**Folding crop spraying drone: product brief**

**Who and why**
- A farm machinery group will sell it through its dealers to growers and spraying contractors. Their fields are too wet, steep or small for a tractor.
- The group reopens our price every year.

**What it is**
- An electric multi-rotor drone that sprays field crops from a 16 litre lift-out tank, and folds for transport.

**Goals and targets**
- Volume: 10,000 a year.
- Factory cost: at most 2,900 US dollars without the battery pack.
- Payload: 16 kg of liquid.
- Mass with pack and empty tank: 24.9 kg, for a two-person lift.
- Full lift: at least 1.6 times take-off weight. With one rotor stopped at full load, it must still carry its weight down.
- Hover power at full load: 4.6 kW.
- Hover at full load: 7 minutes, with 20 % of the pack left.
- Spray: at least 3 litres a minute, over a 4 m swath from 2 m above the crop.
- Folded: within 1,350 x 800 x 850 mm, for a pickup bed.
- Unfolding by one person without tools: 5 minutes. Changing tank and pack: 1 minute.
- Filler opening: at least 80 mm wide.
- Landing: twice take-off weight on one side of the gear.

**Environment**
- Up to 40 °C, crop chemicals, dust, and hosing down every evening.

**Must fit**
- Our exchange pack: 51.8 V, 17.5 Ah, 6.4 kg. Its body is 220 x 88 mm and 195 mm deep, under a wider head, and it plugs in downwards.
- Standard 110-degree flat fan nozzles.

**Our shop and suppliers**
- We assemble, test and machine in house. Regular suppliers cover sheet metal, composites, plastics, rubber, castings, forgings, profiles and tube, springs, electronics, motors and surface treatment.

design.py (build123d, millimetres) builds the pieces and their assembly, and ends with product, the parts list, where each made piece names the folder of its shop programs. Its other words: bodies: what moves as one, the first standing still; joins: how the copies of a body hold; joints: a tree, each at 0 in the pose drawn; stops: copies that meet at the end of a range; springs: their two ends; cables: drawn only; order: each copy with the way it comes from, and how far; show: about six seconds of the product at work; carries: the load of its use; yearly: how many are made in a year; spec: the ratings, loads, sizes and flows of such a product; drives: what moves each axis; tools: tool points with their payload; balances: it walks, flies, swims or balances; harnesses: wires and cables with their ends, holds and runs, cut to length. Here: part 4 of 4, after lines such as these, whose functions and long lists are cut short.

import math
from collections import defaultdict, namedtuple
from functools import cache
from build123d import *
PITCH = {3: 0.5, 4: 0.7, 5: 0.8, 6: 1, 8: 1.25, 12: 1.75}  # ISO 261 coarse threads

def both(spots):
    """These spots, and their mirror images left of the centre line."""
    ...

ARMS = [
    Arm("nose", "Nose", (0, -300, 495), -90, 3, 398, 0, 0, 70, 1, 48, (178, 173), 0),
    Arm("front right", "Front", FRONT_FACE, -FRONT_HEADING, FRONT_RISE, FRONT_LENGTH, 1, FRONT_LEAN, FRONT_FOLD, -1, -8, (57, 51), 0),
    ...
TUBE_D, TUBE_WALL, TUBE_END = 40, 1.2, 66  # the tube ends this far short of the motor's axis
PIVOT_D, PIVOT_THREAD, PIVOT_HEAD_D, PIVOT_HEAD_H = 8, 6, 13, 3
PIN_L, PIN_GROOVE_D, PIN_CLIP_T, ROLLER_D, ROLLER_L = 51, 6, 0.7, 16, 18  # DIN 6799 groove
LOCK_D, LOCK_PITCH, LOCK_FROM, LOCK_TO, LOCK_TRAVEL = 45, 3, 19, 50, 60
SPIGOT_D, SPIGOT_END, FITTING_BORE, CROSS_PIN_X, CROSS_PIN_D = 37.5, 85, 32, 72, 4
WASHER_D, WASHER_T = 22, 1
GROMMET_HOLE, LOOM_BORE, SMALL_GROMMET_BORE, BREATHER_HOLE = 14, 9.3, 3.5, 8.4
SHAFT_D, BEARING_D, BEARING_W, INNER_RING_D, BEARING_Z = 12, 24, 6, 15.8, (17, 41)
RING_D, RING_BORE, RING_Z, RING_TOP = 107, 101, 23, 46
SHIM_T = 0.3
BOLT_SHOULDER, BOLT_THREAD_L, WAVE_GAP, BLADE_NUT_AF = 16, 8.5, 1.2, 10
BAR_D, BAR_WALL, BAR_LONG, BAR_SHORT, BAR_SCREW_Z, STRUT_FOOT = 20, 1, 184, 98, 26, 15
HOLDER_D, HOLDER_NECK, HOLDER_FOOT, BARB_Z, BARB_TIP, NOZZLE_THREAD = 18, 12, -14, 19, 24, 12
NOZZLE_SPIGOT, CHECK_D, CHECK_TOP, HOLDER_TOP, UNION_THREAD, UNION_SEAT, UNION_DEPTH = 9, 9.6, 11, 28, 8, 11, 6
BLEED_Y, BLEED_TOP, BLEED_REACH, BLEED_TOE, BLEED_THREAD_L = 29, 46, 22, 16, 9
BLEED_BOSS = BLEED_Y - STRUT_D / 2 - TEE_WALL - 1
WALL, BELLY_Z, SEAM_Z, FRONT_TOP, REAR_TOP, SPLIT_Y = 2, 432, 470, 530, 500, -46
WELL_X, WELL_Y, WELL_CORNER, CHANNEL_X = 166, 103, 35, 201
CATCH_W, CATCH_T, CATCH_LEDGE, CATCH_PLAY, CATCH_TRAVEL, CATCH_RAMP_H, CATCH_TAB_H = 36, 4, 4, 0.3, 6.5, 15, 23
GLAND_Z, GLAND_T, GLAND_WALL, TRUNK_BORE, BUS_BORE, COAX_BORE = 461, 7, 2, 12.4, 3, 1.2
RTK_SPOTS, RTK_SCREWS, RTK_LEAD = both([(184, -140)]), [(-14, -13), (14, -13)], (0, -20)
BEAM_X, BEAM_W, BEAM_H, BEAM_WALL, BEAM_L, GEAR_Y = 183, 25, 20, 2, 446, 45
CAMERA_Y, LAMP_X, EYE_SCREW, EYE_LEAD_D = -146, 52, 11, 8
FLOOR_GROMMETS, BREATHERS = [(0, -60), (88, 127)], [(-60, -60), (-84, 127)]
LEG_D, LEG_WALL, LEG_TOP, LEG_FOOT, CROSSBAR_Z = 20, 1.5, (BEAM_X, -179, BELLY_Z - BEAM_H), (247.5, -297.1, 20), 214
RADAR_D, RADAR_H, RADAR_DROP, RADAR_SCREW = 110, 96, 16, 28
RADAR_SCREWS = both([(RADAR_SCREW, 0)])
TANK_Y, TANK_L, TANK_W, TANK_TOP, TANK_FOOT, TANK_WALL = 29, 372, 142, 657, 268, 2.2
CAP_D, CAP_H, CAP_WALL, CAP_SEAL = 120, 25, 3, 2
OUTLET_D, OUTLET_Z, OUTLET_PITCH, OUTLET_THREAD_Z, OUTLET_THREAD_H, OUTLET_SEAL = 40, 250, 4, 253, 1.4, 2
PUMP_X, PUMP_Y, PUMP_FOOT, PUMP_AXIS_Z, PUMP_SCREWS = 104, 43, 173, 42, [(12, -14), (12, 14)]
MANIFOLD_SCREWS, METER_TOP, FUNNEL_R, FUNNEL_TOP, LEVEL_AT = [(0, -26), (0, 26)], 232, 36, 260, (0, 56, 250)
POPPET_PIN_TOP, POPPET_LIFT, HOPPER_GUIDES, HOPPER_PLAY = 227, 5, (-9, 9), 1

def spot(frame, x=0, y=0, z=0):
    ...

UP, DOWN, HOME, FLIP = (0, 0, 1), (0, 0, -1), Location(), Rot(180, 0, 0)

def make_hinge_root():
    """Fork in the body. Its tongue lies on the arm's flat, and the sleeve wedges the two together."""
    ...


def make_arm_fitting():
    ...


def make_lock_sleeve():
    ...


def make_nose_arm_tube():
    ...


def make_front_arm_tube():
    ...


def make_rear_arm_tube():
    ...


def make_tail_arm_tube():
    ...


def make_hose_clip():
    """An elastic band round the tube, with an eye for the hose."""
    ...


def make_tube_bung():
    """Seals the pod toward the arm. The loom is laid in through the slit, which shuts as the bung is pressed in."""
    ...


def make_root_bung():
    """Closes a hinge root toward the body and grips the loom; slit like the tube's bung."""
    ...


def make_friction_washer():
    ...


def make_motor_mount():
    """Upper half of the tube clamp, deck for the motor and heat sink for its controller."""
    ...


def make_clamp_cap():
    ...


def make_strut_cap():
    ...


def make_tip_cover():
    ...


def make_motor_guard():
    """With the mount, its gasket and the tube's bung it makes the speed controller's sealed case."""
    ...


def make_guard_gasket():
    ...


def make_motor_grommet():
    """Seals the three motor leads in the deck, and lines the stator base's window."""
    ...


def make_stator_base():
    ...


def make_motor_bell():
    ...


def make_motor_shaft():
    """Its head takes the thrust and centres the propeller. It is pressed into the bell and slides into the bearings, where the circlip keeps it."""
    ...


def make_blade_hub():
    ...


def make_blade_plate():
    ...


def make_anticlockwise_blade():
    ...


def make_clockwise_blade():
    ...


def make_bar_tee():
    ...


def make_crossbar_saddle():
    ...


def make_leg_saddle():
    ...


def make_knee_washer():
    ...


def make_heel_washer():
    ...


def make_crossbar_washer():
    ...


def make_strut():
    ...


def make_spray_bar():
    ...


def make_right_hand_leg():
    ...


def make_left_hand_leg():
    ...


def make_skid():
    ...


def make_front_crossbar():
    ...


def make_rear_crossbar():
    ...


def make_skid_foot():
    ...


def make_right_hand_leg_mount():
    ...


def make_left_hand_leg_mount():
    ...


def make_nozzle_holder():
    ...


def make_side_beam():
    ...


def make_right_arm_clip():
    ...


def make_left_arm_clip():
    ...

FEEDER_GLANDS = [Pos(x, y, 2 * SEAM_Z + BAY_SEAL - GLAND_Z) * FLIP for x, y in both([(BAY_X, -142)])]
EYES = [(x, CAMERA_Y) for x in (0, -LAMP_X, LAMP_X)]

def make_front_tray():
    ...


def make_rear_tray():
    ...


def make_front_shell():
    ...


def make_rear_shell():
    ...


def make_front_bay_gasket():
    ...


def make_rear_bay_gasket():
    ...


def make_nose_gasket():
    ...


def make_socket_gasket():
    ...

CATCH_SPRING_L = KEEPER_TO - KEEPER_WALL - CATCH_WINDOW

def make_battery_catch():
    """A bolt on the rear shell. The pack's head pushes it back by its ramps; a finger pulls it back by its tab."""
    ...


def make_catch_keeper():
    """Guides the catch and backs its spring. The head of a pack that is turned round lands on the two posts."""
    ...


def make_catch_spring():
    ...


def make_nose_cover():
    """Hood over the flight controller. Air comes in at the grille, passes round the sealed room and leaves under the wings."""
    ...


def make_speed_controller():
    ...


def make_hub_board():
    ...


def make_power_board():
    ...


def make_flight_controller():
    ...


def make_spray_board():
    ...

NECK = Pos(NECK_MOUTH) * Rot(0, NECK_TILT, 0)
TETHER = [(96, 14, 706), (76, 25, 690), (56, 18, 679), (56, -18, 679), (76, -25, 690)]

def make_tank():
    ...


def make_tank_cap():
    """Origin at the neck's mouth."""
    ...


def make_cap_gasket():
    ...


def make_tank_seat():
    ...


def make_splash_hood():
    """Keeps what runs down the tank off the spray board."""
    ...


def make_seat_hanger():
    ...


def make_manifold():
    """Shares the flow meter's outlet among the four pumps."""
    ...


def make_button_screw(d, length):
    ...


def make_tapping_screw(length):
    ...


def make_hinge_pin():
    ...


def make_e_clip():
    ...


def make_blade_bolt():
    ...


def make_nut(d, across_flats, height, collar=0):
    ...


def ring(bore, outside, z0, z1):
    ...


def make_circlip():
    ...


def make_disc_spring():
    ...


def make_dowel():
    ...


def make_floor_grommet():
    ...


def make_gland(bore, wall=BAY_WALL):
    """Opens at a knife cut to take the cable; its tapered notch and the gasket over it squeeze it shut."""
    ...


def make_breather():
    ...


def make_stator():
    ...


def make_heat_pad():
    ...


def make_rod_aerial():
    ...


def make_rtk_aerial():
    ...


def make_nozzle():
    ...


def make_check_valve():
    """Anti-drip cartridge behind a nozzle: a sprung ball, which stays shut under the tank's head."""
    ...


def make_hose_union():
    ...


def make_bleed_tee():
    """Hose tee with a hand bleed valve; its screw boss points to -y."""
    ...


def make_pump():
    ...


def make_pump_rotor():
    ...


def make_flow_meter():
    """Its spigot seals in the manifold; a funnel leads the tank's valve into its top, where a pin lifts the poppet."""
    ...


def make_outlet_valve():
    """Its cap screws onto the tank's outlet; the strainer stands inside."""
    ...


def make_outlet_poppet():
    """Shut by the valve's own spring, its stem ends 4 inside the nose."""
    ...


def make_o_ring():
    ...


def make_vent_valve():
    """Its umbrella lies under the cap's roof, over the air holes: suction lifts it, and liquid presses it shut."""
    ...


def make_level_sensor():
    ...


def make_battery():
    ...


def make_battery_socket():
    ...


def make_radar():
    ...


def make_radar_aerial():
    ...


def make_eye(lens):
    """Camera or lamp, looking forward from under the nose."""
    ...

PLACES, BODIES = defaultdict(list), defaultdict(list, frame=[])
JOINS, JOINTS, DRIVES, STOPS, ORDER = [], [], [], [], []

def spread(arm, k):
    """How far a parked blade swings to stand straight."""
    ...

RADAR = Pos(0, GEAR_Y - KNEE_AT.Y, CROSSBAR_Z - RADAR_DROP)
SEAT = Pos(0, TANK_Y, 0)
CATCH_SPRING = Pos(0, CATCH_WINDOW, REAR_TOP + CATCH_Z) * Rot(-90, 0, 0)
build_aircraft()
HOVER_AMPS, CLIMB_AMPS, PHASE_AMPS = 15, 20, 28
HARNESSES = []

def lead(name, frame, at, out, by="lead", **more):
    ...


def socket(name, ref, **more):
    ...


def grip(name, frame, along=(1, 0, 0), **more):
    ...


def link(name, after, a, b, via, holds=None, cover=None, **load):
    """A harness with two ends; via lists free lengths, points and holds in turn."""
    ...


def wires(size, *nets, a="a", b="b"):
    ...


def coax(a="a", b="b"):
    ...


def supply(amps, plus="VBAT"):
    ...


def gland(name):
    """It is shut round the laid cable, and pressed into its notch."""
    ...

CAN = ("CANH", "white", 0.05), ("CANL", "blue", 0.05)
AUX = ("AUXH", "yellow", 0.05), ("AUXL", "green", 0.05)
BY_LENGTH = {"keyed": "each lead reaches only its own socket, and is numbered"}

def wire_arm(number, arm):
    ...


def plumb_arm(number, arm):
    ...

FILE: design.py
def wire_body():
    hub, power, spray, arms_on = "Hub board-1", "Power board-1", "Spray board-1", "@front left arm"
    trunks = (1, "trunk", "J2", 12.4, (62, 61), wires("AWG8 silicone", *supply(3 * HOVER_AMPS + 2))), (-1, "bus", "J12", 3.1, (37, 45), wires("AWG26 silicone", *CAN, *AUX))
    for side, name, ref, across, (aft, fore), load in trunks:  # down the side channels, bonded to the wall halfway
        holds = {"aft": gland(f"aft {name}"), "fore": gland(f"fore {name}"), "channel": grip("glue", Pos(side * (WELL_X + WALL + across / 2 + 0.8), 10, 458), (0, 1, 0), on="Rear tray-1")}
        via = [aft, "aft", 155, (side * 140, 108, 467), (side * 166, 84, 467), "channel", 160, (side * (BEAM_X - 2), SPLIT_Y, 461), (side * 160, -76, 461), "fore", fore]
        link(f"main {name}", "@power module", socket(power, ref), socket(hub, ref), via, holds, None if side > 0 else "twisted", wires=load)
    seals = [{"seal": grip(f"Floor grommet-{k}", Pos(*at, BELLY_Z + WALL / 2), UP), "seat": grip("tape", Pos(taped), UP, on="Tank seat-1")}
             for k, (at, taped) in enumerate(zip(FLOOR_GROMMETS, ((0, -115.6, 310), (80, 111.5, 290))), 1)]
    link("spray feed", "@tank seat", socket(hub, "J6", fitted_in_place=True), socket(spray, "J1"), [39, "seal", 140, "seat", 132, (0, -108, 255), (0, -88, 231)], seals[0], "sleeve",
         wires=wires("AWG24 silicone", ("SPRAY>VBAT", "red", 1.6), ("GND", "black", 1.6), *AUX))
    link("radar lead", "Radar-1", socket(power, "J6", fitted_in_place=True), lead("Radar-1", RADAR, (36, -30, 0), UP), [38, "seal", 145, "seat", 200], seals[1], "sleeve",
         wires=wires("AWG24 silicone", ("RADAR", "red", 0.25), ("GND", "black", 0.25), *AUX))
    five_volts = ("+5V", "red", 0.2), ("GND", "black", 0.2)
    link("camera lead", hub, socket(hub, "J8"), lead("Camera-1", HOME, (*EYES[0], BELLY_Z), UP), [65, (-13, -133, 464)], cover="twisted", wires=wires("AWG26 silicone", *five_volts, ("VIDEO", "yellow", 0.01)))
    for k, ref in ((1, "J10"), (2, "J9")):
        link(f"lamp {k} lead", hub, socket(hub, ref, **BY_LENGTH), lead(f"Lamp-{k}", HOME, (*EYES[k], BELLY_Z), UP), [60, (EYES[k][0], -133, 464)], wires=wires("AWG26 silicone", five_volts[0], ("LAMP", "black", 0.2)))
    link("flight controller lead", arms_on, socket(hub, "J7"), socket("Flight controller-1", "J1"), [150, (-50, -116, 480), (-48, -142, 505), (-20, -140, 535)],
         wires=wires("AWG26 silicone", *five_volts, *CAN))
    for k, (x, y) in enumerate(RTK_SPOTS, 1):
        side = math.copysign(1, x)
        link(f"RTK feeder {k}", "Flight controller-1", socket("Flight controller-1", f"J{k + 1}", exit=[0, -1, 0]), lead(f"RTK aerial-{k}", Pos(x, y, 0), (*RTK_LEAD, FRONT_TOP), DOWN),
             [120, (side * 36, -140, 528), "gland", 110], {"gland": grip(f"Feeder gland-{k}", FEEDER_GLANDS[k - 1], after=f"Feeder gland-{k}")}, cables=coax())
    link("flow meter lead", "Seat hanger-2", socket(spray, "J6"), lead("Flow meter-1", SEAT, (6, -20, METER_TOP - 10), (0, -1, 0)), [75], wires=wires("AWG26 silicone", *five_volts, ("FLOW", "yellow", 0.01)))
    link("level sensor lead", "Seat hanger-2", socket(spray, "J7"), lead("Level sensor-1", SEAT * Pos(LEVEL_AT), (34, 0, 8), (1, 0, 0)), [188, (-4, -44, 228), (22, -14, 240), (42, 20, 246), (48, 60, 256)],
         wires=wires("AWG26 silicone", *five_volts, ("LEVEL", "yellow", 0.01)))


for number, arm in enumerate(ARMS, 1):
    wire_arm(number, arm)
for number, arm in enumerate((a for a in ARMS if a.side), 1):
    plumb_arm(number, arm)
wire_body()


def copies(name, piece):
    return [place * piece for place in PLACES[name]]


if __name__ == "__main__":
    assembly = Compound(children=[
        *copies("Rear tray", make_rear_tray()),  # Rear tray
        *copies("Front tray", make_front_tray()),  # Front tray
        *copies("Front shell", make_front_shell()),  # Front shell
        *copies("Rear shell", make_rear_shell()),  # Rear shell
        *copies("Nose cover", make_nose_cover()),  # Nose cover
        *copies("Front bay gasket", make_front_bay_gasket()),  # Front bay gasket
        *copies("Rear bay gasket", make_rear_bay_gasket()),  # Rear bay gasket
        *copies("Nose gasket", make_nose_gasket()),  # Nose gasket
        *copies("Socket gasket", make_socket_gasket()),  # Socket gasket
        *copies("Battery catch", make_battery_catch()),  # Battery catch
        *copies("Catch keeper", make_catch_keeper()),  # Catch keeper
        *copies("Catch spring", make_catch_spring()),  # Catch spring
        *copies("Side beam", make_side_beam()),  # Side beam
        *copies("Hinge root", make_hinge_root()),  # Hinge root
        *copies("Arm fitting", make_arm_fitting()),  # Arm fitting
        *copies("Lock sleeve", make_lock_sleeve()),  # Lock sleeve
        *copies("Nose arm tube", make_nose_arm_tube()),  # Nose arm tube
        *copies("Front arm tube", make_front_arm_tube()),  # Front arm tube
        *copies("Rear arm tube", make_rear_arm_tube()),  # Rear arm tube
        *copies("Tail arm tube", make_tail_arm_tube()),  # Tail arm tube
        *copies("Hose clip", make_hose_clip()),  # Hose clip
        *copies("Tube bung", make_tube_bung()),  # Tube bung
        *copies("Root bung", make_root_bung()),  # Root bung
        *copies("Friction washer", make_friction_washer()),  # Friction washer
        *copies("Motor mount", make_motor_mount()),  # Motor mount
        *copies("Clamp cap", make_clamp_cap()),  # Clamp cap
        *copies("Strut cap", make_strut_cap()),  # Strut cap
        *copies("Tip cover", make_tip_cover()),  # Tip cover
        *copies("Motor guard", make_motor_guard()),  # Motor guard
        *copies("Guard gasket", make_guard_gasket()),  # Guard gasket
        *copies("Motor grommet", make_motor_grommet()),  # Motor grommet
        *copies("Stator base", make_stator_base()),  # Stator base
        *copies("Motor bell", make_motor_bell()),  # Motor bell
        *copies("Motor shaft", make_motor_shaft()),  # Motor shaft
        *copies("Blade hub", make_blade_hub()),  # Blade hub
        *copies("Blade plate", make_blade_plate()),  # Blade plate
        *copies("Anticlockwise blade", make_anticlockwise_blade()),  # Anticlockwise blade
        *copies("Clockwise blade", make_clockwise_blade()),  # Clockwise blade
        *copies("Strut", make_strut()),  # Strut
        *copies("Spray bar", make_spray_bar()),  # Spray bar
        *copies("Bar tee", make_bar_tee()),  # Bar tee
        *copies("Nozzle holder", make_nozzle_holder()),  # Nozzle holder
        *copies("Right hand leg", make_right_hand_leg()),  # Right hand leg
        *copies("Left hand leg", make_left_hand_leg()),  # Left hand leg
        *copies("Right hand leg mount", make_right_hand_leg_mount()),  # Right hand leg mount
        *copies("Left hand leg mount", make_left_hand_leg_mount()),  # Left hand leg mount
        *copies("Crossbar saddle", make_crossbar_saddle()),  # Crossbar saddle
        *copies("Leg saddle", make_leg_saddle()),  # Leg saddle
        *copies("Knee washer", make_knee_washer()),  # Knee washer
        *copies("Heel washer", make_heel_washer()),  # Heel washer
        *copies("Crossbar washer", make_crossbar_washer()),  # Crossbar washer
        *copies("Front crossbar", make_front_crossbar()),  # Front crossbar
        *copies("Rear crossbar", make_rear_crossbar()),  # Rear crossbar
        *copies("Skid", make_skid()),  # Skid
        *copies("Skid foot", make_skid_foot()),  # Skid foot
        *copies("Right arm clip", make_right_arm_clip()),  # Right arm clip
        *copies("Left arm clip", make_left_arm_clip()),  # Left arm clip
        *copies("Tank", make_tank()),  # Tank
        *copies("Tank cap", make_tank_cap()),  # Tank cap
        *copies("Cap gasket", make_cap_gasket()),  # Cap gasket
        *copies("Tank seat", make_tank_seat()),  # Tank seat
        *copies("Splash hood", make_splash_hood()),  # Splash hood
        *copies("Seat hanger", make_seat_hanger()),  # Seat hanger
        *copies("Manifold", make_manifold()),  # Manifold
        *copies("Speed controller", make_speed_controller()),  # Speed controller
        *copies("Hub board", make_hub_board()),  # Hub board
        *copies("Power board", make_power_board()),  # Power board
        *copies("Flight controller", make_flight_controller()),  # Flight controller
        *copies("Spray board", make_spray_board()),  # Spray board
        *copies("Stator", make_stator()),  # Stator
        *copies("Magnet ring", ring(RING_BORE, RING_D, RING_Z, RING_TOP)),  # Magnet ring
        *copies("Bearing outer ring", ring(INNER_RING_D + 0.2, BEARING_D, 0, BEARING_W)),  # Bearing outer ring
        *copies("Bearing inner ring", ring(SHAFT_D, INNER_RING_D, 0, BEARING_W)),  # Bearing inner ring
        *copies("Circlip", make_circlip()),  # Circlip
        *copies("Spring pin", ring(CROSS_PIN_D - 1.6, CROSS_PIN_D, 0.2 - TUBE_D / 2, TUBE_D / 2 - 0.2)),  # Spring pin
        *copies("Shim", ring(SHAFT_D + 0.1, 15, 0, SHIM_T)),  # Shim
        *copies("Hinge pin", make_hinge_pin()),  # Hinge pin
        *copies("E-clip", make_e_clip()),  # E-clip
        *copies("Loom roller", ring(PIVOT_D + 0.2, ROLLER_D, -ROLLER_L / 2, ROLLER_L / 2)),  # Loom roller
        *copies("Blade bolt", make_blade_bolt()),  # Blade bolt
        *copies("Wave washer", ring(8.4, 16, 0, 0.5)),  # Wave washer
        *copies("Disc spring", make_disc_spring()),  # Disc spring
        *copies("Dowel", make_dowel()),  # Dowel
        *copies("Loom gland", make_gland(LOOM_BORE)),  # Loom gland
        *copies("Trunk gland", make_gland(TRUNK_BORE)),  # Trunk gland
        *copies("Bus gland", make_gland(BUS_BORE)),  # Bus gland
        *copies("Feeder gland", make_gland(COAX_BORE, WALL)),  # Feeder gland
        *copies("Breather", make_breather()),  # Breather
        *copies("Floor grommet", make_floor_grommet()),  # Floor grommet
        *copies("Heat pad", make_heat_pad()),  # Heat pad
        *copies("Rod aerial", make_rod_aerial()),  # Rod aerial
        *copies("RTK aerial", make_rtk_aerial()),  # RTK aerial
        *copies("Nozzle", make_nozzle()),  # Nozzle
        *copies("Check valve", make_check_valve()),  # Check valve
        *copies("Hose union", make_hose_union()),  # Hose union
        *copies("Bleed tee", make_bleed_tee()),  # Bleed tee
        *copies("Pump", make_pump()),  # Pump
        *copies("Pump rotor", make_pump_rotor()),  # Pump rotor
        *copies("Flow meter", make_flow_meter()),  # Flow meter
        *copies("Outlet valve", make_outlet_valve()),  # Outlet valve
        *copies("Outlet poppet", make_outlet_poppet()),  # Outlet poppet
        *copies("Outlet seal", ring(21.2, OUTLET_D, 0, 2.5)),  # Outlet seal
        *copies("O-ring", make_o_ring()),  # O-ring
        *copies("Vent valve", make_vent_valve()),  # Vent valve
        *copies("Level sensor", make_level_sensor()),  # Level sensor
        *copies("Battery", make_battery()),  # Battery
        *copies("Battery socket", make_battery_socket()),  # Battery socket
        *copies("Radar", make_radar()),  # Radar
        *copies("Radar aerial", make_radar_aerial()),  # Radar aerial
        *copies("Camera", make_eye(12)),  # Camera
        *copies("Lamp", make_eye(18)),  # Lamp
        *copies("Screw M3x8", make_button_screw(3, 8)),  # Screw M3x8
        *copies("Screw M3x10", make_button_screw(3, 10)),  # Screw M3x10
        *copies("Screw M3x12", make_button_screw(3, 12)),  # Screw M3x12
        *copies("Screw M4x10", make_button_screw(4, 10)),  # Screw M4x10
        *copies("Screw M4x12", make_button_screw(4, 12)),  # Screw M4x12
        *copies("Screw M4x35", make_button_screw(4, 35)),  # Screw M4x35
        *copies("Screw M4x40", make_button_screw(4, 40)),  # Screw M4x40
        *copies("Screw M5x35", make_button_screw(5, 35)),  # Screw M5x35
        *copies("Screw M5x45", make_button_screw(5, 45)),  # Screw M5x45
        *copies("Screw M6x16", make_button_screw(6, 16)),  # Screw M6x16
        *copies("Tapping screw 2.9x9.5", make_tapping_screw(9.5)),  # Tapping screw 2.9x9.5
        *copies("Tapping screw 2.9x13", make_tapping_screw(13)),  # Tapping screw 2.9x13
        *copies("Tapping screw 2.9x32", make_tapping_screw(32)),  # Tapping screw 2.9x32
        *copies("Locknut M4", make_nut(4, 7, 3.2, 1.8)),  # Locknut M4
        *copies("Locknut M6", make_nut(6, BLADE_NUT_AF, 5.2, 1.8)),  # Locknut M6
        *copies("Washer M5", ring(5.3, 10, 0, WASHER_T)),  # Washer M5
        *copies("Thin nut M8", make_nut(8, 13, 4)),  # Thin nut M8
    ])


def made(folder, material, finish, **more):
    return {"folder": folder, "material": material, "finish": finish, **more}


def bought(name, finish=None, grams=None, **more):
    return {key: value for key, value in {"bought": name, "finish": finish, "grams": grams, **more}.items() if value is not None}


def thread(d, start, end, male=False, pitch=None):
    return {"male": male, "d": d, "pitch": pitch or PITCH[d], "from": start, "to": end}


def threaded(d, spots, z0, z1):
    return [thread(d, (x, y, z0), (x, y, z1)) for x, y in spots]


ALU, CAST = "aluminium 6061-T6", "aluminium A380"
GREY, BLACK, PAINTED, SATIN, CARBON = "#3b3e44 plastic", "#232427 plastic", "#292a2e paint", "#232427 paint", "#383a3f paint"
SPREAD = {f"{a.name} blade {k + 1}": spread(a, k) for a in ARMS for k in (0, 1)}

product = {
    "name": "Folding six-rotor crop spraying drone",
    "yearly": 10000,
    "pieces": {
        "Rear tray": made("rear_tray", CAST, "#3b3e44 paint"),
        "Front tray": made("front_tray", CAST, "#3b3e44 paint"),
        "Front shell": made("front_shell", "PA6-GF30", GREY),
        "Rear shell": made("rear_shell", "PA6-GF30", GREY),
        "Nose cover": made("nose_cover", "PC-ABS", "#454952 plastic"),
        "Front bay gasket": made("front_bay_gasket", "foam", "black rubber"),  # all gaskets are closed-cell EPDM sponge
        "Rear bay gasket": made("rear_bay_gasket", "foam", "black rubber"),
        "Nose gasket": made("nose_gasket", "foam", "black rubber"),
        "Socket gasket": made("socket_gasket", "foam", "black rubber"),
        "Battery catch": made("battery_catch", "acetal (POM)", BLACK),
        "Catch keeper": made("catch_keeper", "PA6-GF30", GREY),
        "Catch spring": made("catch_spring", "stainless steel 304", "stainless steel"),
        "Side beam": made("side_beam", ALU, SATIN),
        "Hinge root": made("hinge_root", CAST, "#b9583a paint"),
        "Arm fitting": made("arm_fitting", CAST, "#55575c paint", threads=[thread(LOCK_D, (LOCK_FROM, 0, 0), (LOCK_TO, 0, 0), True, LOCK_PITCH)]),
        "Lock sleeve": made("lock_sleeve", "PA6-GF30", GREY, threads=[thread(LOCK_D, (LOCK_FROM, 0, 0), (LOCK_TO + 1, 0, 0), False, LOCK_PITCH)]),
        "Nose arm tube": made("nose_arm_tube", ALU, CARBON),
        "Front arm tube": made("front_arm_tube", ALU, CARBON),
        "Rear arm tube": made("rear_arm_tube", ALU, CARBON),
        "Tail arm tube": made("tail_arm_tube", ALU, CARBON),
        "Hose clip": made("hose_clip", "TPU", BLACK),
        "Tube bung": made("tube_bung", "TPU", BLACK),
        "Root bung": made("root_bung", "TPU", BLACK),
        "Friction washer": made("friction_washer", "acetal (POM)", BLACK),
        "Motor mount": made("motor_mount", CAST, PAINTED),
        "Clamp cap": made("clamp_cap", CAST, PAINTED),
        "Strut cap": made("strut_cap", CAST, PAINTED),
        "Tip cover": made("tip_cover", "PA6-GF30", "#454952 plastic"),
        "Motor guard": made("motor_guard", "PA6", BLACK),
        "Guard gasket": made("guard_gasket", "foam", "black rubber"),
        "Motor grommet": made("motor_grommet", "TPU", BLACK),
        "Stator base": made("stator_base", CAST, "aluminium"),
        "Motor bell": made("motor_bell", CAST, "#45484f paint"),
        "Motor shaft": made("motor_shaft", "stainless steel 304", "stainless steel"),
        "Blade hub": made("blade_hub", CAST, PAINTED),
        "Blade plate": made("blade_plate", "aluminium 5052-H32", "#6a6c72 paint"),
        "Anticlockwise blade": made("anticlockwise_blade", "PA6-GF30", "#74767e plastic"),
        "Clockwise blade": made("clockwise_blade", "PA6-GF30", "#74767e plastic"),
        "Strut": made("strut", ALU, SATIN),
        "Spray bar": made("spray_bar", ALU, SATIN),
        "Bar tee": made("bar_tee", "PA6-GF30", BLACK),
        "Nozzle holder": made("nozzle_holder", "PA6-GF30", BLACK),
        "Right hand leg": made("right_hand_leg", ALU, SATIN),
        "Left hand leg": made("left_hand_leg", ALU, SATIN),
        "Right hand leg mount": made("right_hand_leg_mount", "PA6-GF30", BLACK),
        "Left hand leg mount": made("left_hand_leg_mount", "PA6-GF30", BLACK),
        "Crossbar saddle": made("crossbar_saddle", CAST, PAINTED),
        "Leg saddle": made("leg_saddle", CAST, PAINTED),
        "Knee washer": made("knee_washer", "PA6-GF30", BLACK),
        "Heel washer": made("heel_washer", "PA6-GF30", BLACK),
        "Crossbar washer": made("crossbar_washer", "PA6-GF30", BLACK),
        "Front crossbar": made("front_crossbar", ALU, SATIN),
        "Rear crossbar": made("rear_crossbar", ALU, SATIN),
        "Skid": made("skid", ALU, SATIN),
        "Skid foot": made("skid_foot", "rubber EPDM", "#77797c plastic"),
        "Right arm clip": made("right_arm_clip", "TPU", BLACK),  # the hard grade, 72 Shore D
        "Left arm clip": made("left_arm_clip", "TPU", BLACK),  # the hard grade, 72 Shore D
        "Tank": made("tank", "HDPE", "#ebe3d3 plastic"),
        "Tank cap": made("tank_cap", "PP", "#66666a plastic"),
        "Cap gasket": made("cap_gasket", "foam", "black rubber"),  # closed-cell EPDM sponge
        "Tank seat": made("tank_seat", "PP", "#f2431c plastic"),
        "Splash hood": made("splash_hood", "PP", "#f2431c plastic"),
        "Seat hanger": made("seat_hanger", "aluminium 5052-H32", SATIN),
        "Manifold": made("manifold", "PP", BLACK),
        "Speed controller": made("speed_controller", "FR4", "green plastic"),
        "Hub board": made("hub_board", "FR4", "green plastic"),
        "Power board": made("power_board", "FR4", "green plastic"),
        "Flight controller": made("flight_controller", "FR4", "green plastic"),
        "Spray board": made("spray_board", "FR4", "green plastic"),
        "Stator": bought("frameless outrunner motor 10015, 75 rpm/V, 52 V 2400 W", "copper", 270),
        "Magnet ring": bought("frameless outrunner motor 10015, 75 rpm/V, 52 V 2400 W", "blackened steel", 140),
        "Bearing outer ring": bought("BEARING 6901"),
        "Bearing inner ring": bought("BEARING 6901"),
        "Circlip": bought("circlip DIN 471 12 x 1", "stainless steel", 0.5, material="stainless spring steel 301", flexible=True),
        "Spring pin": bought("spring pin ISO 8752 4 x 40", "stainless steel", 2.5, material="stainless spring steel 301"),
        "Shim": bought("shim washer 12 x 15 x 0.3", "stainless steel", 0.15, material="stainless spring steel 301"),  # picked from 0.1 to 0.6 to take up the end play
        "Hinge pin": bought("hardened clevis pin 8 x 51 with groove", "stainless steel", 22, material="stainless steel 420"),
        "E-clip": bought("DIN6799 6", "stainless steel"),
        "Loom roller": bought("nylon spacer 8.2 x 16 x 18", BLACK, 3, material="PA6"),
        "Blade bolt": bought("hardened low-head shoulder screw 8 x 16, M6", "stainless steel", 11, material="stainless steel 420", threads=[thread(PIVOT_THREAD, (0, 0, -BOLT_SHOULDER), (0, 0, -BOLT_SHOULDER - BOLT_THREAD_L), True)]),
        "Wave washer": bought("DIN137 M8", "stainless steel"),
        "Disc spring": bought("disc spring DIN 2093 20 x 8.2 x 0.9", "stainless steel", 1.8, material="stainless spring steel 301"),
        "Dowel": bought("dowel pin ISO 8734 4 x 8", "stainless steel", 0.8, material="stainless steel 420"),
        "Loom gland": bought("slit cable grommet for 9 to 10 mm", "black rubber", 1.4, material="rubber EPDM"),
        "Trunk gland": bought("slit cable grommet for two 7 mm wires", "black rubber", 1.5, material="rubber EPDM"),
        "Bus gland": bought("slit cable grommet for 3 to 4 mm", "black rubber", 0.9, material="rubber EPDM"),
        "Feeder gland": bought("slit cable grommet for 1 to 2 mm", "black rubber", 0.7, material="rubber EPDM"),
        "Breather": bought("snap-in membrane vent for an 8.4 mm hole in a 2 mm wall, IP67", BLACK, 0.6, material="TPE"),
        "Floor grommet": bought("cable grommet for a 14 mm hole, 3.5 mm bore", "black rubber", 1, material="rubber EPDM"),
        "Heat pad": bought("thermal gap pad 49 x 15 x 2", "grey rubber", 4, material="silicone"),
        "Rod aerial": bought("2.4 and 5.8 GHz rod aerial with sealed M8 stud and U.FL socket", BLACK, 18, threads=[thread(8, (0, 0, 0), (0, 0, 9), True)]),
        "RTK aerial": bought("helical RTK GNSS aerial with coax lead", "#303236 plastic", 60, threads=threaded(3, RTK_SCREWS, 0, 8)),
        "Nozzle": bought("flat fan spray nozzle 110-01 with cap and gasket", "#d8492a plastic", 9, material="acetal (POM)", threads=[thread(NOZZLE_THREAD, (0, 0, 0), (0, 0, 9), True)]),
        "Check valve": bought("anti-drip nozzle check valve, opens at 0.7 bar", BLACK, 2, material="acetal (POM)"),
        "Hose union": bought("hose fitting M8 x 1 with seal and union nut for 8 x 5 hose", BLACK, 2.5, material="acetal (POM)",
                             threads=[thread(UNION_THREAD, (UNION_SEAT, 0, 0), (UNION_SEAT - UNION_DEPTH, 0, 0), True, 1)]),
        "Bleed tee": bought("hose tee 6.5-5-5 with union nuts and bleed valve", BLACK, 25, material="acetal (POM)", threads=[thread(4, (0, -BLEED_BOSS, BAR_SCREW_Z), (0, BLEED_THREAD_L - BLEED_BOSS, BAR_SCREW_Z))]),
        "Pump": bought("brushless motor with driver and diaphragm pump head, 52 V 20 W, 1.5 l/min, 4.5 bar bypass valve, union nut", BLACK, 200, threads=threaded(4, PUMP_SCREWS, 0, 9)),
        "Pump rotor": bought("brushless motor with driver and diaphragm pump head, 52 V 20 W, 1.5 l/min, 4.5 bar bypass valve, union nut", "steel", 50),
        "Flow meter": bought("electromagnetic flow meter 5 V, 0.25 to 20 l/min", BLACK, 110),
        "Outlet valve": bought("screw-on tank outlet valve with sprung poppet and strainer", BLACK, 22, material="PP"),
        "Outlet poppet": bought("screw-on tank outlet valve with sprung poppet and strainer", BLACK, 2, material="PP"),
        "Outlet seal": bought("flat seal 21.2 x 40 x 2.5", "black rubber", 4, material="rubber FKM"),
        "O-ring": bought("ORING 18x2", material="rubber FKM"),
        "Vent valve": bought("umbrella vent valve 22 mm", "#55565a plastic", 1, material="rubber FKM"),
        "Level sensor": bought("capacitive level sensor 5 V", BLACK, 10),
        "Battery": bought("14S lithium polymer battery pack 51.8 V 17.5 Ah with BMS protection, fuse, thermistor and power switch", "#3a3c40 plastic", 6400),
        "Battery socket": bought("flanged blade battery connector with floating contacts, 60 V 200 A", BLACK, 110),
        "Radar": bought("24 GHz rotating radar with motor, 52 V 12 W, IP67", "#d9d9d6 plastic", 330, threads=threaded(4, RADAR_SCREWS, RADAR_DROP - LEG_D / 2, -12)),
        "Radar aerial": bought("24 GHz rotating radar with motor, 52 V 12 W, IP67", "green plastic", 120),
        "Camera": bought("FPV camera module 5 V 1 W, IP67, with face gasket", BLACK, 35, threads=threaded(3, both([(EYE_SCREW, 0)]), 0, -8)),
        "Lamp": bought("LED spot lamp 5 V 1 W, IP67, with face gasket", BLACK, 30, threads=threaded(3, both([(EYE_SCREW, 0)]), 0, -8)),
        "Screw M3x8": bought("ISO7380 M3x8 with locking patch", "stainless steel"),
        "Screw M3x10": bought("ISO7380 M3x10 with locking patch", "stainless steel"),
        "Screw M3x12": bought("ISO7380 M3x12 with locking patch", "stainless steel"),
        "Screw M4x10": bought("ISO7380 M4x10 with locking patch", "stainless steel"),
        "Screw M4x12": bought("ISO7380 M4x12 with locking patch", "stainless steel"),
        "Screw M4x35": bought("ISO7380 M4x35 with locking patch", "stainless steel"),
        "Screw M4x40": bought("ISO7380 M4x40 with locking patch", "stainless steel"),
        "Screw M5x35": bought("ISO7380 M5x35 with locking patch", "stainless steel"),
        "Screw M5x45": bought("ISO7380 M5x45 with locking patch", "stainless steel"),
        "Screw M6x16": bought("ISO7380 M6x16 with locking patch", "stainless steel"),
        "Tapping screw 2.9x9.5": bought("TAPPING 2.9x9.5", "stainless steel"),
        "Tapping screw 2.9x13": bought("TAPPING 2.9x13", "stainless steel"),
        "Tapping screw 2.9x32": bought("TAPPING 2.9x32", "stainless steel"),
        "Locknut M4": bought("ISO10511 M4", "stainless steel"),
        "Locknut M6": bought("ISO7040 M6", "stainless steel"),
        "Washer M5": bought("ISO7089 M5", "stainless steel"),
        "Thin nut M8": bought("ISO4035 M8", "stainless steel"),
    },
    "bodies": BODIES,
    "joins": JOINS,
    "joints": sorted(JOINTS, key=lambda j: (j["on"] != "frame", "rotor" in j["on"])),
    "stops": STOPS,
    "springs": [{"copy": "Catch spring-1", "from": ["catch", list(CATCH_SPRING.position)], "to": ["frame", list(spot(CATCH_SPRING, z=CATCH_SPRING_L))]}],
    "drives": DRIVES,
    "balances": True,
    "tools": [{"on": "Tank-1", "at": [0, TANK_Y, SEAM_Z], "payload_kg": 16}],
    "carries": [{"on": ["Tank-1"], "newtons": 160}],
    "harnesses": HARNESSES,
    "cables": [{"d": 4, "finish": "#e8d53c plastic", "through": [*(["tank", list(spot(SEAT, *p))] for p in TETHER), ["cap", list(spot(SEAT * NECK, -CAP_D / 2, -10, -16))]]}],  # the cap's tether, knotted round the handle and the cap
    "order": ORDER,
    "show": [{"move": {"battery catch": CATCH_TRAVEL}, "seconds": 0.2},
             {"move": {"front left fold": 30, "tank lift": 200, "poppet": -POPPET_LIFT, "battery lift": 130}, "seconds": 0.8},
             {"move": {"front left fold": 0, "tank lift": 0, "poppet": 0, "battery lift": 0}, "seconds": 0.8},
             {"move": {"battery catch": 0, "front left sleeve.slide": LOCK_TO - LOCK_FROM - ARMS[5].slid}, "seconds": 0.4},
             {"move": {"front left sleeve.slide": -ARMS[5].slid, "front left sleeve.turn": (LOCK_FROM - LOCK_TO) / LOCK_PITCH * 360}, "seconds": 0.8},
             {"move": SPREAD, "seconds": 1.2},
             {"move": {drive["joint"]: 1440 for drive in DRIVES}, "seconds": 3, "steady": True}],
    "spec": {"grams": 24900, "size": [None, 1510, 732], "volts": 51.8, "watts": 4600,
             "flows": [{"of": "water", "in": [0, TANK_Y, SEAM_Z], "out": list(spot(PLACES["Nozzle"][0], z=-6)), "bore": 2}],
             "loads": [{"on": f"Motor mount-{k}", "newtons": 132, "way": UP} for k in (1, 2, 3)]},  # full thrust
}
